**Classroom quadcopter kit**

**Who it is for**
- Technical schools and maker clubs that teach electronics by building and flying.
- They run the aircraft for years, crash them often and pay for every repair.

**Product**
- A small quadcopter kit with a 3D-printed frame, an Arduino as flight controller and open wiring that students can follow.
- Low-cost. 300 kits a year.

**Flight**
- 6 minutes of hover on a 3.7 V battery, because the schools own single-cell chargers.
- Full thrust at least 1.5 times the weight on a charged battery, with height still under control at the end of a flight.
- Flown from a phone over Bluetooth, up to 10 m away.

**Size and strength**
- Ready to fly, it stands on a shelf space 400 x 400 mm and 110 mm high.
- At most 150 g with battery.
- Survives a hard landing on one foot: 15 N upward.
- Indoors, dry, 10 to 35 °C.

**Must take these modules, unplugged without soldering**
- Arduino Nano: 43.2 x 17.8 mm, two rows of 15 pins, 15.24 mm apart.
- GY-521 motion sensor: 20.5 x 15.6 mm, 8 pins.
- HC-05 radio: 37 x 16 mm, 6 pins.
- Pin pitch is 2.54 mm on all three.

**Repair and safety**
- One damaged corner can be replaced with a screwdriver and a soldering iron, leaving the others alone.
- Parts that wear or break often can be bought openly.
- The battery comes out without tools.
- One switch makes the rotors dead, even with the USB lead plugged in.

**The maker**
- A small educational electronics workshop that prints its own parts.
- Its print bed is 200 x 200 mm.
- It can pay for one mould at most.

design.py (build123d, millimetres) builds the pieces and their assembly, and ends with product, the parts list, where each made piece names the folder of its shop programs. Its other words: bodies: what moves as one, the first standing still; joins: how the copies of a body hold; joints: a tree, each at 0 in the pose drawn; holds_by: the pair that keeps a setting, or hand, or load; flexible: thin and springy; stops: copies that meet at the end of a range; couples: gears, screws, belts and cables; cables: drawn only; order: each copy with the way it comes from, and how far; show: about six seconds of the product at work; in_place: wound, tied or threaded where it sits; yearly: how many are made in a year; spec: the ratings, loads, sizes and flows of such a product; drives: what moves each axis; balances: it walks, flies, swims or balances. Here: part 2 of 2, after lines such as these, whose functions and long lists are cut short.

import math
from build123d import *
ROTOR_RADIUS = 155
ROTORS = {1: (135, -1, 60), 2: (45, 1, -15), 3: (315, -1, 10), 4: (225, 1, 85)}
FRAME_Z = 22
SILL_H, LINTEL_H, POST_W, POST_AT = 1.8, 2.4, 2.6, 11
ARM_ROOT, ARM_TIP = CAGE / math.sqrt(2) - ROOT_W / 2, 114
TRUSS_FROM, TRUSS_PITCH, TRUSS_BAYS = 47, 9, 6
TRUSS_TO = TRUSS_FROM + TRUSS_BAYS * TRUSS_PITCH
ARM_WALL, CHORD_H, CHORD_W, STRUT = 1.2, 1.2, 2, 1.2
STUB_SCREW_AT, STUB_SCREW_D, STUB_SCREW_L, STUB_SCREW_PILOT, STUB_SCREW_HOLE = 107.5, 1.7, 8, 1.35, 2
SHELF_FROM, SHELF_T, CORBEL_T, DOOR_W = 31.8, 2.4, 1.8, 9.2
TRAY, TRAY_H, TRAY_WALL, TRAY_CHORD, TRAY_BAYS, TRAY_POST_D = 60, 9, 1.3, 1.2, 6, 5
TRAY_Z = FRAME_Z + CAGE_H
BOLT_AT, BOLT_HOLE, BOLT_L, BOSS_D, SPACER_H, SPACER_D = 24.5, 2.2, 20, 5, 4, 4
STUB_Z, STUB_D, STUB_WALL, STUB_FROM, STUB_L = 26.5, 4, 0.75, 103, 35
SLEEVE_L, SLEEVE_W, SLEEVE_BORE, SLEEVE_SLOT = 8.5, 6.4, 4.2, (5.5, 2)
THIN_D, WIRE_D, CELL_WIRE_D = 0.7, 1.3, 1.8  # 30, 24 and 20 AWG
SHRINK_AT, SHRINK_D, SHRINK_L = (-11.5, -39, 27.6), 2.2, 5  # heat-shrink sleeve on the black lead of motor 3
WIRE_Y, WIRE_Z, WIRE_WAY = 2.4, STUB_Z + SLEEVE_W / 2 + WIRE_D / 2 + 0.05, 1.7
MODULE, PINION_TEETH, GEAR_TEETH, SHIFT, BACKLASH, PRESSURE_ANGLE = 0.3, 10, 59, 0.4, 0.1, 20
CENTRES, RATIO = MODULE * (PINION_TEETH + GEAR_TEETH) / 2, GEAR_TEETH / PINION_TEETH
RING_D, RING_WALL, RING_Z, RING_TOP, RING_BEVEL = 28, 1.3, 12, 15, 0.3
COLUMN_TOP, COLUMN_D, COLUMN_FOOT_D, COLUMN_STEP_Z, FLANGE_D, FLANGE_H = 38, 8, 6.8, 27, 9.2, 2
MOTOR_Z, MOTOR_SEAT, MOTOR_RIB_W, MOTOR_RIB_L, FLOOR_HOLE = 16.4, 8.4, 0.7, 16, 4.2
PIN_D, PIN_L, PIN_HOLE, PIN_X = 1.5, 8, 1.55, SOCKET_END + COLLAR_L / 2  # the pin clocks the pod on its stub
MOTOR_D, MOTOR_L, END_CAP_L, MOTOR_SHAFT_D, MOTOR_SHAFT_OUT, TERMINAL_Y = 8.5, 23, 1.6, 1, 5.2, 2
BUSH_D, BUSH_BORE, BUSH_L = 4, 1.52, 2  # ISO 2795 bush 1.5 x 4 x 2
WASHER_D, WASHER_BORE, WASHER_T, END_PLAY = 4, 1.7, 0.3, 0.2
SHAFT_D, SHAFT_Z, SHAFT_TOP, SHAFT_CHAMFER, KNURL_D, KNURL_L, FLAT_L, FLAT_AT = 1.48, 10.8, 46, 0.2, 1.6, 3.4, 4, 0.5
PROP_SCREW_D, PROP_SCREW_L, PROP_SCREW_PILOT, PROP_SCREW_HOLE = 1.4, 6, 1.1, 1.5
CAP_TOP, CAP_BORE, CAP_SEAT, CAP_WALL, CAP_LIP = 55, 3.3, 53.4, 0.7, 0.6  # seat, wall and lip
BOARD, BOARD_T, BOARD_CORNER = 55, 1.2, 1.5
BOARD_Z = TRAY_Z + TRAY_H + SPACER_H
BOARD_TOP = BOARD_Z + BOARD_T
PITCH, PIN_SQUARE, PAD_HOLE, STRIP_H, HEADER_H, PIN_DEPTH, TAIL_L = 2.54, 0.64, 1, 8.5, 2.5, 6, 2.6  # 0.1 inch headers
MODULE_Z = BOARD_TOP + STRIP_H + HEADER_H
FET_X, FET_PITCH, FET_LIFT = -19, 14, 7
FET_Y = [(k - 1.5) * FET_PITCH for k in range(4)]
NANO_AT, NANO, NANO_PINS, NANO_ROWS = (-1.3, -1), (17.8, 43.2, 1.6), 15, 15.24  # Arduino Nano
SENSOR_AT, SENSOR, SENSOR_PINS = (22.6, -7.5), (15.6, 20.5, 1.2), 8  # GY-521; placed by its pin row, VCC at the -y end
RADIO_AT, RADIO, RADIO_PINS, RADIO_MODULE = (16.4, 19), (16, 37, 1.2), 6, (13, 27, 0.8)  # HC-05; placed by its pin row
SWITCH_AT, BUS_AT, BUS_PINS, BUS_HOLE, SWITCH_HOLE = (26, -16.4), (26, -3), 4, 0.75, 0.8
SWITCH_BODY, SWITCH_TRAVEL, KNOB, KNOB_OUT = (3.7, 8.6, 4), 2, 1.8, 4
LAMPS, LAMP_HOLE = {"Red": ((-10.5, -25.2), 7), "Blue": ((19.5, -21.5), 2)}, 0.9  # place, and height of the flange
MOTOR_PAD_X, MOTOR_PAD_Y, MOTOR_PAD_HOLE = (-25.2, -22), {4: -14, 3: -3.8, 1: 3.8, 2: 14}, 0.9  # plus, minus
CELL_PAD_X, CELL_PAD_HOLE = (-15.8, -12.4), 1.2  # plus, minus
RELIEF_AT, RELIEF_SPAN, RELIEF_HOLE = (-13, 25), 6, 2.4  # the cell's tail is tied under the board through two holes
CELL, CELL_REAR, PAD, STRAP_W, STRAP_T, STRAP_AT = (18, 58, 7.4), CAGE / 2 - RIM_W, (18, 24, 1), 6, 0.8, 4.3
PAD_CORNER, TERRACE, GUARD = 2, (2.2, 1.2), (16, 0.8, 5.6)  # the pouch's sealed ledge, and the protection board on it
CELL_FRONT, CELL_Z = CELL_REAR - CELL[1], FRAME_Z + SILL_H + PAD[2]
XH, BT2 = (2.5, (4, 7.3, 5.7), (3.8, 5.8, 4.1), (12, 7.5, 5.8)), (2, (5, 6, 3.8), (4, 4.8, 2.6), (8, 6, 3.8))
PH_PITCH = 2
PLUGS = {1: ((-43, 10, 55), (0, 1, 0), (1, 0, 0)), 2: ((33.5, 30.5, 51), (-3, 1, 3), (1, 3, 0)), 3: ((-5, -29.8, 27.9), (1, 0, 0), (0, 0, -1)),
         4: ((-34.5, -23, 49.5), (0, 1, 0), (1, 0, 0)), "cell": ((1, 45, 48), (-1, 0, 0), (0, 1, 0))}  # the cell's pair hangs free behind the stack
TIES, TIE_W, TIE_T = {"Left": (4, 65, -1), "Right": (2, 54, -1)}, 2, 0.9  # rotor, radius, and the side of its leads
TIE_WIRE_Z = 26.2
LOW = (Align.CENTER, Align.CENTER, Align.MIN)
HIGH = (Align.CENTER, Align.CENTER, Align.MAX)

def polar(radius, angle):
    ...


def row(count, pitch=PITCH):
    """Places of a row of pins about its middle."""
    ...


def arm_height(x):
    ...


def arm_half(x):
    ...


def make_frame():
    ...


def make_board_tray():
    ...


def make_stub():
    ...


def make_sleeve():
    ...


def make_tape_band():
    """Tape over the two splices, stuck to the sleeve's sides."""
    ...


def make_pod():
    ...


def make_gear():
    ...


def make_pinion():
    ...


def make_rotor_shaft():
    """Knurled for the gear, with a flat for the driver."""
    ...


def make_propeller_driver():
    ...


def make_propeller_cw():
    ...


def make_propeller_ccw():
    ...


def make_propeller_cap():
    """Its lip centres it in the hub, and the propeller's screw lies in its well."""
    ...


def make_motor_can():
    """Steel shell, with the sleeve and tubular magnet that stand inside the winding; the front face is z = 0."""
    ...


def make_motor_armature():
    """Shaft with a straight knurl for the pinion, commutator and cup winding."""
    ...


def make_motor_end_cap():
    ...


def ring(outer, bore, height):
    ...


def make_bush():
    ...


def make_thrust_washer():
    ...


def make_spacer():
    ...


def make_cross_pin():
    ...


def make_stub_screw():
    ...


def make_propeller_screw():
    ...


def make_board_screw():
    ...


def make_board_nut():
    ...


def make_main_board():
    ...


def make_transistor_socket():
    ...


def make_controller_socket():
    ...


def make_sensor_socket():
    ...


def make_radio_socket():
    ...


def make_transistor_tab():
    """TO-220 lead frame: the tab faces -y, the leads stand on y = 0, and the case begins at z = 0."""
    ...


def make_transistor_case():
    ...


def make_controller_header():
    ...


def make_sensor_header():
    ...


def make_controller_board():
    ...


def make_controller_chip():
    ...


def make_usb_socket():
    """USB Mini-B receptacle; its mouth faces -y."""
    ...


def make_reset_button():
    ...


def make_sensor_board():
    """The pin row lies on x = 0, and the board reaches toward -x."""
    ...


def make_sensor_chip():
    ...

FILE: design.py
def make_radio_board():
    """Carrier and Bluetooth module, upright: the parts face -y, the carrier's face is y = 0 and its lower edge z = 0."""
    (w, h, t), (module_w, module_h, module_t) = RADIO, RADIO_MODULE
    with BuildPart() as board:
        Box(w, t, h, align=(Align.CENTER, Align.MIN, Align.MIN))
        with BuildSketch(Plane.XZ):
            with Locations((0, h - module_h / 2 - 0.3)):
                Rectangle(module_w, module_h)
            with Locations((0, h - module_h + 10)):
                with GridLocations(module_w, 1.5, 2, 13):
                    Circle(0.4, mode=Mode.SUBTRACT)
        extrude(amount=module_t)
        with Locations((-4.5, 0, 7), (0, 0, 7), (4.5, 0, 7)):
            Box(2.6, 1, 1.5, align=(Align.CENTER, Align.MAX, Align.CENTER))
        with Locations((-4.4, -module_t, 24)):
            Box(2, 0.8, 4.6, align=(Align.CENTER, Align.MAX, Align.CENTER))
    return board.part


def make_radio_chip():
    with BuildPart() as chip:
        Box(7, 0.9, 6.4, align=(Align.CENTER, Align.MAX, Align.CENTER))
    return chip.part


def make_radio_antenna():
    with BuildPart() as antenna:
        with BuildSketch(Plane.XZ):
            Rectangle(12, 5.4)
            for k, x in enumerate(row(7, 1.5)):
                with Locations((x, 0.6 if k % 2 else -0.6)):
                    Rectangle(0.4, 4.4, mode=Mode.SUBTRACT)
        extrude(amount=0.1)
    return antenna.part


def make_radio_header():
    """Right-angle header on the carrier's face; the pins point down from z = 0."""
    with BuildPart() as header:
        Box(RADIO_PINS * PITCH, PITCH, HEADER_H, align=LOW)
        with GridLocations(PITCH, 0, RADIO_PINS, 1):
            Box(PIN_SQUARE, PIN_SQUARE, PIN_DEPTH, align=HIGH)
            Box(PIN_SQUARE, PIN_SQUARE, HEADER_H + 1.8, align=LOW)
            with Locations((0, 0, HEADER_H + 1.8)):
                Box(PIN_SQUARE, PITCH / 2, PIN_SQUARE, align=(Align.CENTER, Align.MIN, Align.MAX))
    return header.part


def lamp(lift):
    """A 3 mm lamp whose flange stands lift above the board."""
    with BuildPart() as led:
        Cylinder(1.5, 5.2, align=LOW)
        fillet(led.edges().sort_by(Axis.Z)[-1], 1.45)
        Cylinder(1.9, 1, align=LOW)
        with GridLocations(PITCH, 0, 2, 1):
            Box(0.5, 0.5, lift + TAIL_L, align=HIGH)
    return led.part


def make_red_lamp():
    return lamp(LAMPS["Red"][1])


def make_blue_lamp():
    return lamp(LAMPS["Blue"][1])


def make_slide_switch():
    """The slider's slot is open toward +x, so that the knob stands out past the board's edge."""
    with BuildPart() as switch:
        Box(*SWITCH_BODY, align=LOW)
        with Locations((SWITCH_BODY[0] / 2, 0, SWITCH_BODY[2] / 2)):
            Box(KNOB, KNOB + SWITCH_TRAVEL, KNOB + 0.1, align=(Align.MAX, Align.CENTER, Align.CENTER), mode=Mode.SUBTRACT)
        with GridLocations(0, PITCH, 1, 3):
            Box(0.4, 0.5, TAIL_L, align=HIGH)
    return switch.part


def make_switch_slider():
    """x = 0 is the switch's side."""
    with BuildPart() as slider:
        with Locations((KNOB_OUT, 0, 0)):
            Box(KNOB + KNOB_OUT, KNOB, KNOB, align=(Align.MAX, Align.CENTER, Align.CENTER))
    return slider.part


def make_bus_socket():
    """JST B4B-PH-K."""
    with BuildPart() as socket:
        with Locations((0.5, 0)):
            Box(4.5, 9.9, 6, align=LOW)
        with Locations((0.5, 0, 1.5)):
            Box(3.4, 8.8, 6, align=LOW, mode=Mode.SUBTRACT)
        with Locations((2.5, 0, 3)):
            Box(1, 5, 6, align=LOW, mode=Mode.SUBTRACT)
        with GridLocations(0, PH_PITCH, 1, BUS_PINS):
            with Locations((0, 0, -TAIL_L)):
                Box(0.5, 0.5, TAIL_L + 5, align=LOW)
    return socket.part


# ---------------------------------------------------------------- cell, plugs and ties

def make_cell():
    with BuildPart() as cell:
        Box(*CELL, align=LOW)
        fillet(cell.edges().filter_by(Axis.Y), 1.5)
        chamfer(cell.faces().sort_by(Axis.Y)[0].edges(), 0.5)
        with Locations((0, CELL[1] / 2, TERRACE[1])):
            Box(CELL[0], TERRACE[0], CELL[2], align=(Align.CENTER, Align.MAX, Align.MIN), mode=Mode.SUBTRACT)
    return cell.part


def make_cell_guard():
    """The cell's protection board, upright on its ledge, with its chip and two switches toward the pouch."""
    with BuildPart() as guard:
        Box(*GUARD, align=(Align.CENTER, Align.MIN, Align.MIN))
        with Locations((0, GUARD[1], GUARD[2] / 2)):
            with GridLocations(4.5, 0, 3, 1):
                Box(3, TERRACE[0] - GUARD[1], 3, align=(Align.CENTER, Align.MIN, Align.CENTER))
    return guard.part


def make_cell_pad():
    with BuildPart() as pad:
        with BuildSketch():
            RectangleRounded(PAD[0], PAD[1], PAD_CORNER)
        extrude(amount=PAD[2])
    return pad.part


def make_cell_strap():
    """Round the floor, the pad and the cell; z = 0 is the frame's underside."""
    height = SILL_H + PAD[2] + CELL[2]
    with BuildPart() as strap:
        with BuildSketch(Plane.XZ) as loop:
            with Locations((0, height / 2)):
                Rectangle(CELL[0] + 2 * STRAP_T, height + 2 * STRAP_T)
            fillet(loop.vertices().group_by(Axis.Y)[-1], 1.5 + STRAP_T)
            fillet(loop.vertices().group_by(Axis.Y)[0], STRAP_T)
            with BuildSketch(mode=Mode.SUBTRACT) as room:
                Rectangle(CELL[0], height, align=(Align.CENTER, Align.MIN))
                fillet(room.vertices().group_by(Axis.Y)[-1], 1.5)
        extrude(amount=STRAP_W / 2, both=True)
    return strap.part


def wire_plug(pitch, grip, nose, _):
    """A two-pin plug on its leads: the nose points along +x from the shoulder at x = 0."""
    with BuildPart() as plug:
        Box(*grip, align=(Align.MAX, Align.CENTER, Align.CENTER))
        Box(*nose, align=(Align.MIN, Align.CENTER, Align.CENTER))
        chamfer(plug.faces().sort_by(Axis.X)[-1].edges(), 0.4)
        with Locations(*[(-grip[0], y, 0) for y in row(2, pitch)]):
            Box(2, pitch - 0.15, 2, mode=Mode.SUBTRACT)
        with Locations((nose[0] / 2 - 0.3, 0, nose[2] / 2)):
            Box(nose[0] - 0.6, 1, 1)
    return plug.part


def wire_socket(pitch, _, nose, body):
    """Its in-line socket: the mouth is at x = 0, with a slot for the plug's key."""
    with BuildPart() as socket:
        Box(*body, align=(Align.MIN, Align.CENTER, Align.CENTER))
        chamfer(socket.edges().filter_by(Axis.X), 0.4)
        Box(nose[0] + 0.3, nose[1] - 0.02, nose[2] - 0.02, align=(Align.MIN, Align.CENTER, Align.CENTER), mode=Mode.SUBTRACT)
        Box(nose[0], 1.2, body[2], align=(Align.MIN, Align.CENTER, Align.MIN), mode=Mode.SUBTRACT)
        with Locations(*[(body[0], y, 0) for y in row(2, pitch)]):
            Box(2, pitch - 0.15, 2, mode=Mode.SUBTRACT)
    return socket.part


def make_plug():
    return wire_plug(*XH)


def make_lead_socket():
    return wire_socket(*XH)


def make_cell_plug():
    return wire_plug(*BT2)


def make_cell_socket():
    return wire_socket(*BT2)


def make_shrink_sleeve():
    return ring(SHRINK_D, WIRE_D, SHRINK_L)


def tie_round(outline, head):
    """A cable tie about x, drawn tight round an anticlockwise outline."""
    with BuildPart() as tie:
        with BuildSketch(Plane.YZ):
            Polygon(*outline, align=None)
            offset(amount=TIE_T)
            with Locations(head):
                RectangleRounded(3, 2.8, 0.5)
            Polygon(*outline, align=None, mode=Mode.SUBTRACT)
        extrude(amount=TIE_W / 2, both=True)
    return tie.part


def cable_tie(radius, side):
    """A tie round an arm at that radius and round the two leads on one side of it; z = 0 is the frame's underside."""
    half, high, wires = arm_half(radius - TIE_W / 2), arm_height(radius - TIE_W / 2), TIE_WIRE_Z - FRAME_Z
    bulge = side * (half + WIRE_D + 0.5)
    outline = [(-side * half, 0), (side * half, 0), (bulge, wires - WIRE_D - 0.3), (bulge, wires + WIRE_D + 0.3), (side * half, high), (-side * half, high)]
    return tie_round(outline[::side], (side * (half - 0.6), high + 1.4))


def make_relief_tie():
    """Through the board's two holes and round the cell's tail, so that a pull on the plug doesn't reach its pads; z = 0 is the board's underside."""
    half, low = (RELIEF_SPAN - TIE_T) / 2, -CELL_WIRE_D - 0.1
    return tie_round([(-half, low), (half, low), (half, BOARD_T), (-half, BOARD_T)], (0, BOARD_T + 1.4))


def make_left_tie():
    return cable_tie(*TIES["Left"][1:])


def make_right_tie():
    return cable_tie(*TIES["Right"][1:])


# ---------------------------------------------------------------- places

def on_arm(n, radius, side=0, z=0):
    return Rot(0, 0, ROTORS[n][0]) * Pos(radius, side, z)


def on_pod(n, x=0, z=0):
    return on_arm(n, ROTOR_RADIUS + x, 0, z)


def on_rotor(n, z=0):
    return on_pod(n, 0, z) * Rot(0, 0, ROTORS[n][2] - ROTORS[n][0])


def on_plug(key):
    at, way, across = PLUGS[key]
    return Plane(origin=at, x_dir=way, z_dir=Vector(way).cross(Vector(across))).location


if __name__ == "__main__":
    pod, stub, sleeve, tape_band, cross_pin, stub_screw = make_pod(), make_stub(), make_sleeve(), make_tape_band(), make_cross_pin(), make_stub_screw()
    motor_can, motor_end_cap, motor_armature, pinion = make_motor_can(), make_motor_end_cap(), make_motor_armature(), make_pinion()
    gear, rotor_shaft, bush, thrust_washer, propeller_driver = make_gear(), make_rotor_shaft(), make_bush(), make_thrust_washer(), make_propeller_driver()
    propeller_cw, propeller_ccw, propeller_cap, propeller_screw = make_propeller_cw(), make_propeller_ccw(), make_propeller_cap(), make_propeller_screw()
    spacer, board_screw, board_nut, plug, lead_socket = make_spacer(), make_board_screw(), make_board_nut(), make_plug(), make_lead_socket()
    transistor_socket, transistor_tab, transistor_case = make_transistor_socket(), make_transistor_tab(), make_transistor_case()
    controller_socket, controller_header, radio_chip = make_controller_socket(), make_controller_header(), make_radio_chip()
    corners = [(x * BOLT_AT, y * BOLT_AT) for x in (-1, 1) for y in (-1, 1)]
    along_y, fet_z = Rot(0, 0, 90), BOARD_TOP + STRIP_H + FET_LIFT
    nano, sensor = Pos(*NANO_AT, MODULE_Z), Pos(*SENSOR_AT, MODULE_Z)
    radio = Pos(RADIO_AT[0], RADIO_AT[1] + PITCH / 2, BOARD_TOP + STRIP_H + 0.5)
    assembly = Compound(children=[
        Pos(0, 0, FRAME_Z) * make_frame(),  # Frame-1
        Pos(0, 0, TRAY_Z) * make_board_tray(),  # Board tray-1
        *[on_arm(n, STUB_FROM, 0, STUB_Z) * stub for n in ROTORS],  # Stub
        *[on_arm(n, STUB_SCREW_AT, 0, FRAME_Z) * Rot(180, 0, 0) * stub_screw for n in ROTORS],  # Stub screw
        *[on_arm(n, ARM_TIP, 0, STUB_Z) * sleeve for n in ROTORS],  # Sleeve
        *[on_arm(n, ARM_TIP + SLEEVE_L / 2, 0, STUB_Z) * tape_band for n in ROTORS],  # Tape band
        *[on_pod(n) * pod for n in ROTORS],  # Pod
        *[on_pod(n, PIN_X, STUB_Z) * Rot(90, 0, 0) * Pos(0, 0, -PIN_L / 2) * cross_pin for n in ROTORS],  # Cross pin
        *[on_pod(n, 0, z) * bush for z in (RING_TOP, COLUMN_TOP - BUSH_L) for n in ROTORS],  # Bush
        *[on_pod(n, -CENTRES, MOTOR_Z) * motor_can for n in ROTORS],  # Motor can
        *[on_pod(n, -CENTRES, MOTOR_Z) * motor_end_cap for n in ROTORS],  # Motor end cap
        *[on_pod(n, -CENTRES, MOTOR_Z) * motor_armature for n in ROTORS],  # Motor armature
        *[on_pod(n, -CENTRES) * pinion for n in ROTORS],  # Pinion
        *[on_pod(n) * gear for n in ROTORS],  # Gear
        *[on_rotor(n, SHAFT_Z) * rotor_shaft for n in ROTORS],  # Rotor shaft
        *[on_pod(n, 0, RING_TOP - WASHER_T) * thrust_washer for n in ROTORS],  # Thrust washer
        *[on_rotor(n) * propeller_driver for n in ROTORS],  # Propeller driver
        *[on_rotor(n) * propeller_cw for n in ROTORS if ROTORS[n][1] < 0],  # Propeller CW
        *[on_rotor(n) * propeller_ccw for n in ROTORS if ROTORS[n][1] > 0],  # Propeller CCW
        *[on_rotor(n) * propeller_cap for n in ROTORS],  # Propeller cap
        *[on_rotor(n, CAP_SEAT) * propeller_screw for n in ROTORS],  # Propeller screw
        *[Pos(x, y, TRAY_Z + TRAY_H) * spacer for x, y in corners],  # Spacer
        *[Pos(x, y, BOARD_TOP) * board_screw for x, y in corners],  # Board screw
        *[Pos(x, y, TRAY_Z - SHELF_T - 1.6) * board_nut for x, y in corners],  # Board nut
        Pos(0, 0, BOARD_Z) * make_main_board(),  # Main board-1
        *[Pos(FET_X, y, BOARD_TOP) * transistor_socket for y in FET_Y],  # Transistor socket
        *[Pos(FET_X, y, fet_z) * transistor_tab for y in FET_Y],  # Transistor tab
        *[Pos(FET_X, y, fet_z) * transistor_case for y in FET_Y],  # Transistor case
        *[Pos(NANO_AT[0] + x, NANO_AT[1], BOARD_TOP) * along_y * controller_socket for x in row(2, NANO_ROWS)],  # Controller socket
        *[nano * Pos(x, 0, 0) * along_y * controller_header for x in row(2, NANO_ROWS)],  # Controller header
        nano * make_controller_board(),  # Controller board-1
        nano * Pos(0, -4.5, NANO[2]) * Rot(0, 0, 45) * make_controller_chip(),  # Controller chip-1
        nano * Pos(0, -NANO[1] / 2 - 1, NANO[2]) * make_usb_socket(),  # USB socket-1
        nano * Pos(0, 7, NANO[2]) * make_reset_button(),  # Reset button-1
        Pos(*SENSOR_AT, BOARD_TOP) * along_y * make_sensor_socket(),  # Sensor socket-1
        sensor * along_y * make_sensor_header(),  # Sensor header-1
        sensor * make_sensor_board(),  # Sensor board-1
        sensor * Pos(-7, 0, SENSOR[2]) * make_sensor_chip(),  # Sensor chip-1
        Pos(*RADIO_AT, BOARD_TOP) * make_radio_socket(),  # Radio socket-1
        Pos(*RADIO_AT, BOARD_TOP + STRIP_H) * make_radio_header(),  # Radio header-1
        radio * make_radio_board(),  # Radio board-1
        *[radio * Pos(0.8, -RADIO_MODULE[2], z) * radio_chip for z in (14.5, 23.5)],  # Radio chip
        radio * Pos(0, -RADIO_MODULE[2], RADIO[1] - 3.4) * make_radio_antenna(),  # Radio antenna-1
        Pos(*LAMPS["Red"][0], BOARD_TOP + LAMPS["Red"][1]) * make_red_lamp(),  # Red lamp-1
        Pos(*LAMPS["Blue"][0], BOARD_TOP + LAMPS["Blue"][1]) * make_blue_lamp(),  # Blue lamp-1
        Pos(*SWITCH_AT, BOARD_TOP) * make_slide_switch(),  # Slide switch-1
        Pos(*SWITCH_AT, BOARD_TOP) * Pos(SWITCH_BODY[0] / 2, SWITCH_TRAVEL / 2, SWITCH_BODY[2] / 2) * make_switch_slider(),  # Switch slider-1
        Pos(*BUS_AT, BOARD_TOP) * make_bus_socket(),  # Bus socket-1
        Pos(0, 0, FRAME_Z + SILL_H) * make_cell_pad(),  # Cell pad-1
        Pos(0, CELL_REAR - CELL[1] / 2, CELL_Z) * make_cell(),  # Cell-1
        Pos(0, CELL_REAR, CELL_Z + TERRACE[1]) * Rot(0, 0, 180) * make_cell_guard(),  # Cell guard-1
        Pos(0, STRAP_AT, FRAME_Z) * make_cell_strap(),  # Cell strap-1
        *[on_plug(n) * plug for n in ROTORS],  # Plug
        *[on_plug(n) * lead_socket for n in ROTORS],  # Lead socket
        on_plug("cell") * make_cell_plug(),  # Cell plug-1
        on_plug("cell") * make_cell_socket(),  # Cell socket-1
        Pos(*SHRINK_AT) * Rot(0, 90, 0) * Pos(0, 0, -SHRINK_L / 2) * make_shrink_sleeve(),  # Shrink sleeve-1
        on_arm(*TIES["Left"][:2], 0, FRAME_Z) * make_left_tie(),  # Left tie-1
        on_arm(*TIES["Right"][:2], 0, FRAME_Z) * make_right_tie(),  # Right tie-1
        Pos(*RELIEF_AT, BOARD_Z) * along_y * make_relief_tie(),  # Relief tie-1
    ])


# ---------------------------------------------------------------- wiring

def lead(d, finish, corners):
    """A wire along straight runs, each corner rounded as widely as its neighbours allow."""
    points = [Vector(corner) for corner in corners]
    ways = [(b - a).normalized() for a, b in zip(points, points[1:])]
    turns = [0, *(math.tan(math.radians(a.get_angle(b)) / 2) + 0.01 for a, b in zip(ways, ways[1:])), 0]
    radii = [(b - a).length / (p + q) for a, b, p, q in zip(points, points[1:], turns, turns[1:])]
    through = [(points[0], ways[0])]
    for k in range(1, len(points) - 1):
        reach = min(radii[k - 1], radii[k]) * turns[k]
        begin, end = points[k] - ways[k - 1] * reach, points[k] + ways[k] * reach
        middle = points[k] + ((begin + end) / 2 - points[k]) / (1 + 1 / math.hypot(1, turns[k]))
        through += [(begin, ways[k - 1]), (middle, (ways[k - 1] + ways[k]).normalized()), (end, ways[k])]
    through.append((points[-1], ways[-1]))
    through = [a for k, a in enumerate(through) if k in (0, len(through) - 1) or min((a[0] - through[k - 1][0]).length, (a[0] - points[-1]).length) > 0.3]
    return {"d": d, "finish": finish, "through": [["frame", [round(v, 2) for v in at], [round(v, 3) for v in way]] for at, way in through]}


def pair(d, corners, colours=("red plastic", "black plastic")):
    """The plus and minus wires of a run. Each corner is its middle and the step from there to the plus wire."""
    return [lead(d, colour, [Vector(at) + Vector(step) * side for at, step in corners]) for side, colour in zip((1, -1), colours)]


def by_arm(n, at, step):
    """A corner given by radius, side and height on arm n."""
    return Vector(at).rotate(Axis.Z, ROTORS[n][0]), Vector(step).rotate(Axis.Z, ROTORS[n][0])


def at_plug(key, out=-0.9):
    """A corner on a plug's axis, so far out from its wire end."""
    (at, way, across), (pitch, grip, _, _) = PLUGS[key], BT2 if key == "cell" else XH
    return Vector(at) - Vector(way).normalized() * (grip[0] + out), Vector(across).normalized() * pitch / 2


def at_socket(key, out=-0.9):
    """The same at the socket's wire end."""
    _, grip, _, body = BT2 if key == "cell" else XH
    return at_plug(key, -grip[0] - body[0] - out)


def at_pads(xs, y, z):
    return (sum(xs) / 2, y, z), ((xs[0] - xs[1]) / 2, 0, 0)


GAP = 0.7
DOWN, SPLICE = (0, 0, -GAP), ARM_TIP + SLEEVE_L / 2


def motor_leads(n):
    """From the end cap's terminals down the socket's trough to the splices under the tape. The motors of the two hands are wired opposite ways round."""
    terminal, z = ROTOR_RADIUS - CENTRES - 1.6, MOTOR_Z + MOTOR_L + 0.6
    return pair(THIN_D, [by_arm(n, at, (0, side, 0)) for at, side in (((terminal, 0, z), TERMINAL_Y), ((139, 0, z + 1), 0.5), ((126, 0, 33), 0.5), ((123, 0, WIRE_Z), 1.2), ((SPLICE, 0, WIRE_Z), WIRE_Y))],
                ("#a33a32 plastic", "#55504a plastic")[::-ROTORS[n][1]])


def down_arm(n):
    """From the splices through the tip into the girder."""
    return [by_arm(n, (SPLICE, 0, WIRE_Z), (0, WIRE_Y, 0)), by_arm(n, (TRUSS_TO - 5, 0, WIRE_Z - 0.1), (0, WIRE_Y, 0)), by_arm(n, (TRUSS_TO - 16, 0, TIE_WIRE_Z), (0, 0.6, -0.5))]


def out_of_arm(n, bay, side):
    """Out through the side opening of that bay, at 45 degrees."""
    radius = TRUSS_FROM + (bay + 0.57) * TRUSS_PITCH
    wall, out = arm_half(radius) - ARM_WALL / 2, ARM_WALL / 2 + WIRE_D / 2 + 0.8
    return [by_arm(n, (radius + wall - 1, side, TIE_WIRE_Z), DOWN), by_arm(n, (radius - out, side * (wall + out), TIE_WIRE_Z), DOWN)]


def beside_arm(n, radius, side, step=DOWN):
    return by_arm(n, (radius, side * (arm_half(radius) + WIRE_D / 2 + 0.25), TIE_WIRE_Z), step)


def at_shrink(way, sag):
    """A corner at one end of the heat-shrink sleeve; the red lead hangs lower by sag."""
    return Vector(SHRINK_AT) + Vector(way * (SHRINK_L / 2 + 0.2), 0, -sag / 2), (0, 0, -sag / 2)


ARM_LEADS = {
    1: [*out_of_arm(1, 0, 1), ((-39, 20, 27), DOWN), ((-40, -7, 28), DOWN), ((-47, -13, 44), (0, -2, -1.5)), ((-43.5, -4, 54.5), (1.2, 0, -0.5)), at_plug(1)],
    2: [*out_of_arm(2, 1, -1), beside_arm(2, 53, -1), ((39.5, 23, 27), DOWN), ((44, 6, 29), DOWN), ((43.5, -17.5, 30), DOWN), ((28, -17.5, 31), DOWN), ((28, -5, 32), DOWN), ((40, -5, 32.5), DOWN),
        ((42.5, 15, 36), (0.4, 0.3, -0.6)), at_plug(2, 7), at_plug(2, 1), at_plug(2)],
    3: [by_arm(3, (54, 0, 28), DOWN), ((17.5, -17, 29), DOWN), ((15.5, -38.8, 29), (0, 0, -1)), ((0, -39, 25.2), (0, 0, -1.4)), at_shrink(1, 5.4), at_shrink(-1, 4.4),
        ((-19, -39, 26.6), (0, 0, -1.6)), ((-19, -29.8, 27.9), (0, 0, -1.25)), at_plug(3)],
    4: [*out_of_arm(4, 2, -1), beside_arm(4, 59, -1, (-GAP, 0, -GAP)), by_arm(4, (58, -8.6, 42), (-1, 0, 0)), ((-36, -35, 49.5), (1.2, 0.4, -0.6)), at_plug(4)],
}
TAILS = {
    1: [at_pads(MOTOR_PAD_X, MOTOR_PAD_Y[1], BOARD_TOP), at_pads(MOTOR_PAD_X, MOTOR_PAD_Y[1], 58), ((-31.5, 9, 59), (-0.6, -0.6, -0.8)), ((-32.5, 28.5, 56), (-1, -1, 0)), ((-43, 28.5, 55), (1.25, -1, 0)),
        at_socket(1)],
    2: [at_pads(MOTOR_PAD_X, MOTOR_PAD_Y[2], BOARD_TOP), ((-23.6, MOTOR_PAD_Y[2], 58), (-1.6, 0, -1)), ((-29.5, 16.5, 63), (-1.2, 0.6, 0.6)), ((-25, 30, 65), (0, 0, 7)), ((-8, 30.5, 61.5), (0, 0, 6.5)),
        ((8, 31.5, 59), (0, 0, 2.5)), at_socket(2, 6), at_socket(2)],
    3: [at_pads(MOTOR_PAD_X, MOTOR_PAD_Y[3], BOARD_Z), at_pads(MOTOR_PAD_X, MOTOR_PAD_Y[3], 43), ((-4, -14, 43), (-0.4, -0.6, 0)), ((13.5, -24, 41), (0, -1.2, 0.6)), ((14.5, -29.8, 27.9), (GAP, -0.3, -1.25)),
        at_socket(3)],
    4: [at_pads(MOTOR_PAD_X, MOTOR_PAD_Y[4], BOARD_TOP), ((-23.6, MOTOR_PAD_Y[4], 57.5), (-1.6, 0, -GAP)), ((-33, -10, 59), (0.5, 0, -0.9)), ((-35, 1.5, 58), (1, -0.3, -0.3)), ((-34.5, -2, 49.5), (1.25, 0, 0)),
        at_socket(4)],
}
TIED_Z, ABREAST = BOARD_Z - CELL_WIRE_D / 2 - 0.05, (-BT2[0] / 2, 0, 0)
CELL_TAIL = [at_pads(CELL_PAD_X, 0, BOARD_Z), at_pads(CELL_PAD_X, 0, 41.5), ((RELIEF_AT[0], 18, TIED_Z), ABREAST), ((RELIEF_AT[0], 32, TIED_Z), ABREAST),
             ((RELIEF_AT[0] - 1, 45, 48), (-1, 1, 0)), at_socket("cell")]
CELL_LEAD = [((3, CELL_REAR, 28.8), (-1, 0, 0)), ((3, 42, 28.8), (-1, 0.5, 0)), ((15, 45, 35), (0, 1, 0)), ((14, 45, 48), (0, 1, 0)), at_plug("cell", 1), at_plug("cell")]


# ---------------------------------------------------------------- product

def along_arm(n, angle=0):
    return [round(v, 4) for v in (*polar(1, ROTORS[n][0] + angle), 0)]


def propeller_of(n):
    hand = ROTORS[n][1]
    return f"Propeller {'CCW' if hand > 0 else 'CW'}-{[k for k in ROTORS if ROTORS[k][1] == hand].index(n) + 1}"


def put(copies, way=(0, 0, 1), travel=30):
    return {"put": copies, "from": list(way), "travel": travel}


def every(name, count=4):
    return [f"{name}-{k}" for k in range(1, count + 1)]


def drive_steps(n):
    below = (0, 0, -1)
    return [
        {"group": f"motor {n}", "steps": [{"put": [f"Motor can-{n}", f"Motor end cap-{n}", f"Motor armature-{n}"]}, put([f"Pinion-{n}"], below, 10)]},
        {"group": f"spindle {n}", "steps": [{"put": [f"Rotor shaft-{n}", f"Gear-{n}"]}, put([f"Thrust washer-{n}"], travel=45)]},
        {"group": f"drive {n}", "steps": [
            {"put": [f"Pod-{n}"]}, put([f"Bush-{n}"], below, 20), put([f"Bush-{n + 4}"], travel=10), put([f"@motor {n}"], travel=35), put([f"@spindle {n}"], below, 55),
            put([f"Propeller driver-{n}"], travel=12), put([f"Stub-{n}"], along_arm(n, 180), 20), put([f"Cross pin-{n}"], along_arm(n, 90), 12), put([f"Sleeve-{n}"], along_arm(n, 180), 25)]},
    ]


RED, WHITE, BLACK = "#d81e1e plastic", "#eeeef6 plastic", "black plastic"
MOTOR = "8523 coreless brushed motor 3.7 V 5 W, 16000 rpm a volt, knurled shaft"
SPINDLE = f"toy-quadcopter main gear, module {MODULE}, {GEAR_TEETH} teeth, on its 1.5 mm shaft"
SWITCH = "slide switch SPDT 0.5 A, 2.54 pitch, 4 mm side knob"
PACK = "lithium polymer cell 3.7 V 600 mAh 50C with protection board"
FET = "IRLB8721 logic-level MOSFET TO-220"
CONTROLLER = "Arduino Nano module 5 V"
SENSOR_UNIT = "GY-521 MPU-6050 motion sensor module 5 V"
RADIO_UNIT = "HC-05 Bluetooth module 5 V"
SOLDERED = [*every("Transistor socket"), *every("Controller socket", 2), "Sensor socket-1", "Radio socket-1", "Red lamp-1", "Blue lamp-1", "Slide switch-1", "Bus socket-1"]

product = {
    "name": "3D-printed Arduino quadcopter kit",
    "yearly": 300,
    "pieces": {
        "Frame": {"folder": "frame", "material": "PLA", "finish": RED},
        "Board tray": {"folder": "board_tray", "material": "PLA", "finish": RED},
        "Sleeve": {"folder": "sleeve", "material": "PLA", "finish": RED},
        "Stub": {"folder": "stub", "material": "aluminium 6061-T6", "finish": "#74675a anodised aluminium"},
        "Pod": {"folder": "pod", "material": "ABS", "finish": WHITE},
        "Main board": {"folder": "main_board", "material": "FR4", "finish": "#14502f plastic"},
        "Cell pad": {"folder": "cell_pad", "material": "foam", "finish": "black rubber"},
        "Motor can": {"bought": MOTOR, "material": "steel", "finish": "steel", "grams": 4},
        "Motor end cap": {"bought": MOTOR, "material": "PA6", "finish": "#e6e2d8 plastic", "grams": 0.2},
        "Motor armature": {"bought": MOTOR, "material": "copper", "finish": "copper", "grams": 0.9},
        "Pinion": {"bought": f"nylon pinion, module {MODULE}, {PINION_TEETH} teeth, for a 1 mm shaft", "material": "PA6", "finish": WHITE, "grams": 0.03},
        "Gear": {"bought": SPINDLE, "material": "acetal (POM)", "finish": WHITE, "grams": 0.36},
        "Rotor shaft": {"bought": SPINDLE, "material": "stainless steel 420", "finish": "stainless steel", "grams": 0.47},
        "Propeller driver": {"bought": "toy-quadcopter propeller sleeve for a 1.5 mm shaft", "material": "acetal (POM)", "finish": WHITE, "grams": 0.16},
        "Propeller CW": {"bought": "toy-quadcopter propeller 135 mm, clockwise, marked A", "material": "ABS", "finish": WHITE, "grams": 1.6},
        "Propeller CCW": {"bought": "toy-quadcopter propeller 135 mm, anticlockwise, marked B", "material": "ABS", "finish": WHITE, "grams": 1.6},
        "Propeller cap": {"bought": "toy-quadcopter propeller cap 12 mm", "material": "ABS", "finish": WHITE, "grams": 0.17},
        "Bush": {"bought": "sintered bronze bush ISO 2795 1.5 x 4 x 2", "material": "sintered bronze", "finish": "bronze", "grams": 0.14},
        "Thrust washer": {"bought": "washer M1.6, 1.7 x 4 x 0.3", "material": "stainless steel 304", "finish": "stainless steel", "grams": 0.02},
        "Cross pin": {"bought": f"ISO2338 {PIN_D}x{PIN_L}"},
        "Propeller screw": {"bought": f"TAPPING {PROP_SCREW_D}x{PROP_SCREW_L}"},
        "Stub screw": {"bought": f"TAPPING {STUB_SCREW_D}x{STUB_SCREW_L}"},
        "Board screw": {"bought": f"ISO7045 M2x{BOLT_L}", "material": "PA6", "finish": WHITE, "grams": 0.09},
        "Board nut": {"bought": "ISO4032 M2", "material": "PA6", "finish": WHITE, "grams": 0.02},
        "Spacer": {"bought": "nylon spacer M2, 4 x 4", "material": "PA6", "finish": WHITE, "grams": 0.04},
        "Transistor socket": {"bought": "socket strip 1 x 3, 2.54 pitch", "finish": BLACK, "grams": 0.2},
        "Controller socket": {"bought": "socket strip 1 x 15, 2.54 pitch", "finish": BLACK, "grams": 0.9},
        "Sensor socket": {"bought": "socket strip 1 x 8, 2.54 pitch", "finish": BLACK, "grams": 0.5},
        "Radio socket": {"bought": "socket strip 1 x 6, 2.54 pitch", "finish": BLACK, "grams": 0.4},
        "Transistor tab": {"bought": FET, "material": "copper", "finish": "tin", "grams": 1.3},
        "Transistor case": {"bought": FET, "finish": BLACK, "grams": 0.5},
        "Controller board": {"bought": CONTROLLER, "material": "FR4", "finish": "#15597a paint", "grams": 2.4},
        "Controller header": {"bought": CONTROLLER, "finish": BLACK, "grams": 0.9},
        "Controller chip": {"bought": CONTROLLER, "finish": BLACK, "grams": 0.15},
        "USB socket": {"bought": CONTROLLER, "finish": "#606066 steel", "grams": 0.6},
        "Reset button": {"bought": CONTROLLER, "finish": "nickel", "grams": 0.1},
        "Sensor board": {"bought": SENSOR_UNIT, "material": "FR4", "finish": "#17705f paint", "grams": 0.9},
        "Sensor header": {"bought": SENSOR_UNIT, "finish": BLACK, "grams": 0.5},
        "Sensor chip": {"bought": SENSOR_UNIT, "finish": BLACK, "grams": 0.05},
        "Radio board": {"bought": RADIO_UNIT, "material": "FR4", "finish": "#12603f paint", "grams": 2.2},
        "Radio header": {"bought": RADIO_UNIT, "finish": BLACK, "grams": 0.5},
        "Radio chip": {"bought": RADIO_UNIT, "finish": BLACK, "grams": 0.1},
        "Radio antenna": {"bought": RADIO_UNIT, "material": "copper", "finish": "gold", "grams": 0.02},
        "Red lamp": {"bought": "red LED 3 mm 2 V 20 mA", "finish": "#ff2a2a plastic", "grams": 0.13},
        "Blue lamp": {"bought": "blue LED 3 mm 3 V 20 mA", "finish": "#2a7bff plastic", "grams": 0.11},
        "Slide switch": {"bought": SWITCH, "finish": WHITE, "grams": 0.28},
        "Switch slider": {"bought": SWITCH, "finish": WHITE, "grams": 0.02},
        "Bus socket": {"bought": "JST B4B-PH-K socket", "finish": WHITE, "grams": 0.2},
        "Plug": {"bought": "JST XH plug, 2 pins, 3 A", "material": "PA6", "finish": WHITE, "grams": 0.2},
        "Lead socket": {"bought": "XH in-line socket, 2 pins, 3 A", "material": "PA6", "finish": WHITE, "grams": 0.3},
        "Cell plug": {"bought": "BT2.0 plug, 2 pins at 2.0 mm, 9 A, 15 A in bursts", "material": "PA6", "finish": WHITE, "grams": 0.27},
        "Cell socket": {"bought": "BT2.0 in-line socket, 2 pins at 2.0 mm, 9 A, 15 A in bursts", "material": "PA6", "finish": WHITE, "grams": 0.27},
        "Shrink sleeve": {"bought": "heat-shrink tube 2.4 mm", "material": "LDPE", "finish": "#1e9ad0 plastic", "grams": 0.01},
        "Cell": {"bought": PACK, "finish": "#2c2c30 plastic", "grams": 14},
        "Cell guard": {"bought": PACK, "material": "FR4", "finish": BLACK, "grams": 0.3},
        "Cell strap": {"bought": "hook-and-loop strap 6 mm", "material": "fabric", "finish": "black fabric", "grams": 0.2},
        "Tape band": {"bought": "PVC insulating tape 7 mm", "material": "PVC", "finish": "#f4d24a plastic", "grams": 0.04, "flexible": True},
        "Left tie": {"bought": "cable tie 2 x 80", "material": "PA6", "finish": BLACK, "grams": 0.13, "flexible": True},

        "Right tie": {"bought": "cable tie 2 x 100", "material": "PA6", "finish": BLACK, "grams": 0.15, "flexible": True},
        "Relief tie": {"bought": "cable tie 2 x 60", "material": "PA6", "finish": BLACK, "grams": 0.06, "flexible": True},
    },
    "bodies": {
        "frame": [],
        **{f"rotor {n}": [f"Rotor shaft-{n}", f"Gear-{n}", f"Thrust washer-{n}", f"Propeller driver-{n}", propeller_of(n), f"Propeller cap-{n}", f"Propeller screw-{n}"] for n in ROTORS},
        **{f"motor {n}": [f"Motor armature-{n}", f"Pinion-{n}"] for n in ROTORS},
        "slider": ["Switch slider-1"],
    },
    # Motor cans and bushes are pressed between crush ribs, pinions onto knurls, drivers onto flats; a can that sits loose takes a drop of glue.
    # A propeller's screw forms its own thread in the driver, which grips it; the driver's flats take the drag of either hand
    # Board nuts are locked with a drop of varnish, which isn't listed
    "joins": [
        *[join for n in ROTORS for join in (
            [f"Stub-{n}", f"Pod-{n}", "glue"], [f"Cross pin-{n}", f"Pod-{n}", "glue"], [f"Sleeve-{n}", f"Stub-{n}", "glue"], [f"Tape band-{n}", f"Sleeve-{n}", "glue"],
            [f"Bush-{n}", f"Pod-{n}", "press"], [f"Bush-{n + 4}", f"Pod-{n}", "press"], [f"Motor can-{n}", f"Pod-{n}", "press"],
            [f"Pinion-{n}", f"Motor armature-{n}", "press"], [f"Propeller driver-{n}", f"Rotor shaft-{n}", "press"],
            [f"Transistor tab-{n}", f"Transistor socket-{n}", "press"])],
        *[[part, "Main board-1", "solder"] for part in SOLDERED],
        *[[f"Controller header-{k}", f"Controller socket-{k}", "press"] for k in (1, 2)],
        ["Sensor header-1", "Sensor socket-1", "press"], ["Radio header-1", "Radio socket-1", "press"],
        *[[f"Plug-{n}", f"Lead socket-{n}", "press"] for n in ROTORS], ["Cell plug-1", "Cell socket-1", "press"],
        ["Cell guard-1", "Cell-1", "solder"], ["Cell pad-1", "Frame-1", "glue"], ["Cell strap-1", "Frame-1", "tie"], ["Cell strap-1", "Cell-1", "tie"],
        ["Left tie-1", "Frame-1", "tie"], ["Right tie-1", "Frame-1", "tie"], ["Relief tie-1", "Main board-1", "tie"],
    ],
    "joints": [
        *[{"name": f"rotor {n}", "type": "hinge", "on": "frame", "moves": f"rotor {n}", "at": [*polar(ROTOR_RADIUS, angle), RING_TOP], "axis": [0, 0, hand]} for n, (angle, hand, _) in ROTORS.items()],
        *[{"name": f"motor {n}", "type": "hinge", "on": "frame", "moves": f"motor {n}", "at": [*polar(ROTOR_RADIUS - CENTRES, angle), MOTOR_Z], "axis": [0, 0, hand]} for n, (angle, hand, _) in ROTORS.items()],
        {"name": "switch", "type": "slide", "on": "frame", "moves": "slider", "at": [*SWITCH_AT, BOARD_TOP + SWITCH_BODY[2] / 2], "axis": [0, 1, 0], "range": [-SWITCH_TRAVEL, 0],
         "holds_by": ["Switch slider-1", "Slide switch-1"]},
    ],
    "stops": [{"joint": "switch", "at": end, "between": ["Switch slider-1", "Slide switch-1"]} for end in (-SWITCH_TRAVEL, 0)],
    "couples": [{"follows": f"motor {n}", "drive": f"rotor {n}", "ratio": -RATIO, "between": [f"Pinion-{n}", f"Gear-{n}"]} for n in ROTORS],
    # 0.6 mN m an ampere and 0.55 ohm, through 5.9 to 1 at 90%. The supply adds 0.07 ohm in common (cell 35 milliohm, guard 15, wire 6, Q5 6, fuse 5, plug 3)
    # and 0.09 to 0.12 ohm a motor. A propeller gives 0.29 N for 3.1 mN m at 4,600 rpm. At 133 g, with the wires and the frame as printed, hover takes 4,900 rpm, 3.5 mN m and 1.25 A a motor.
    # Full throttle on a charged cell: 6,300 rpm, 5.9 mN m, 2 A and 0.54 N a rotor, which is 1.65 times the weight; 1.35 times at 3.7 V, and 1.25 at 3.5 V, where it lands. Stall: 5.9 A.
    "drives": [{"joint": f"rotor {n}", "by": [f"Motor can-{n}", f"Motor armature-{n}"], "rated": 0.005, "peak": 0.016, "speed": 33000, "brake": False} for n in ROTORS],
    "balances": True,
    # Motor rail: the cell, 3.7 V, 30 A at most, through its protection board, the BT2.0 pair (9 A, 15 A in bursts) and a 20 AWG tail to J5, the 10 A fuse F1
    # and the main MOSFET Q5. It carries 5.2 A in hover, 7.9 A at full throttle and, for 0.3 s, 11 A with one rotor blocked; the controller ramps the throttle from rest.
    # 5 V rail: from J5 through the 0.5 A fuse F2 and the MOSFET Q6 to an MT3608 boost converter, 0.1 A, for controller, sensor, radio, lamps and bus socket.
    # Motors 4, 3, 1, 2: MOSFETs Q1 to Q4 on the controller's D10, D9, D5, D3, each with a flyback diode; pads J1 to J4, 24 AWG tail, XH pair (3 A),
    # 24 AWG arm leads, splice, 30 AWG motor leads. Sensor: two-wire bus on A4, A5. Radio: serial port, with a 1.8 k / 3.3 k divider. Cell voltage: A1.
    # Stall: A0, A2, A6 and A7 read each motor's back EMF, and the controller cuts a motor that shows none for 0.3 s; by then its winding has warmed by 17 K,
    # and the contacts of its plug and MOSFET socket have each taken 0.1 J.
    # Stop: the slide switch turns off Q5 and Q6, so the motors are dead even with a USB lead in or one of Q1 to Q4 shorted; it carries gate current only.
    # The controller stops the motors when the link is lost; the cell's plug isolates everything. No brakes or encoders.
    "cables": [
        *[wire for n in ROTORS for wire in motor_leads(n) + pair(WIRE_D, down_arm(n) + ARM_LEADS[n]) + pair(WIRE_D, TAILS[n])],
        *pair(CELL_WIRE_D, CELL_TAIL), *pair(CELL_WIRE_D, CELL_LEAD),
    ],
    # The leads are threaded, spliced and soldered before the tape and ties go on, and the cell's plug is mated last of all
    # In service a propeller comes off by its screw, a drive by its stub screw and two splices; the cell, unplugged and unstrapped, slides out through the rear arch.
    "order": [
        *[step for n in ROTORS for step in drive_steps(n)],
        {"group": "board", "steps": [{"put": ["Main board-1"]}, put([*SOLDERED, "Switch slider-1"], travel=15)]},
        {"put": ["Frame-1"]},
        *[put([f"@drive {n}"], along_arm(n), 20) for n in ROTORS],
        put(every("Stub screw"), (0, 0, -1), 15),
        put(["Cell pad-1"], (0, 1, 0), 55), put(["Cell-1", "Cell guard-1"], (0, 1, 0), 75), {"put": ["Cell strap-1"], "in_place": "wound"},
        put(["Board tray-1"]), put(every("Spacer")), put(["@board"]), put(every("Board screw")), put(every("Board nut"), (0, 0, -1), 15),
        *[put([f"Transistor tab-{n}", f"Transistor case-{n}"]) for n in ROTORS],
        put(["Controller board-1", *every("Controller header", 2), "Controller chip-1", "USB socket-1", "Reset button-1"]),
        put(["Sensor board-1", "Sensor header-1", "Sensor chip-1"]),
        put(["Radio board-1", "Radio header-1", *every("Radio chip", 2), "Radio antenna-1"]),
        put(["Lead socket-1", "Lead socket-2", "Lead socket-4", "Cell socket-1"]), put(["Lead socket-3"], (0, -1, 0), 15),
        *[put([f"Plug-{n}"], -Vector(PLUGS[n][1]).normalized(), 5) for n in ROTORS], put(["Shrink sleeve-1"], (0, -1, 0), 10),
        put(every("Tape band"), travel=10), {"put": ["Left tie-1", "Right tie-1", "Relief tie-1"], "in_place": "tied"},
        put([propeller_of(n) for n in ROTORS], travel=20), put(every("Propeller cap"), travel=10), put(every("Propeller screw"), travel=10),
        put(["Cell plug-1"], -Vector(PLUGS["cell"][1]), 5),
    ],
    "show": [
        {"light": True, "seconds": 0.5},
        *[{"move": {f"rotor {n}": 360 * turns for n, turns in zip(ROTORS, stage)}, "seconds": seconds, "steady": True}
          for stage, seconds in (((1, 1, 1, 1), 1), ((5, 5, 5, 5), 1.5), ((7, 7, 9, 9), 1.2), ((11, 9, 13, 11), 1.2), ((12, 10, 14, 12), 0.8))],
        {"move": {"switch": -SWITCH_TRAVEL}, "light": False, "seconds": 0.3},
    ],
    "spec": {"grams": 115, "volts": 3.7, "watts": 18, "run_hours": 0.1,
             "loads": [{"on": "Pod-2", "newtons": 15, "way": [0, 0, 1], "at": [*polar(ROTOR_RADIUS + RING_D / 2 - RING_WALL / 2, ROTORS[2][0]), 0]}]},
}
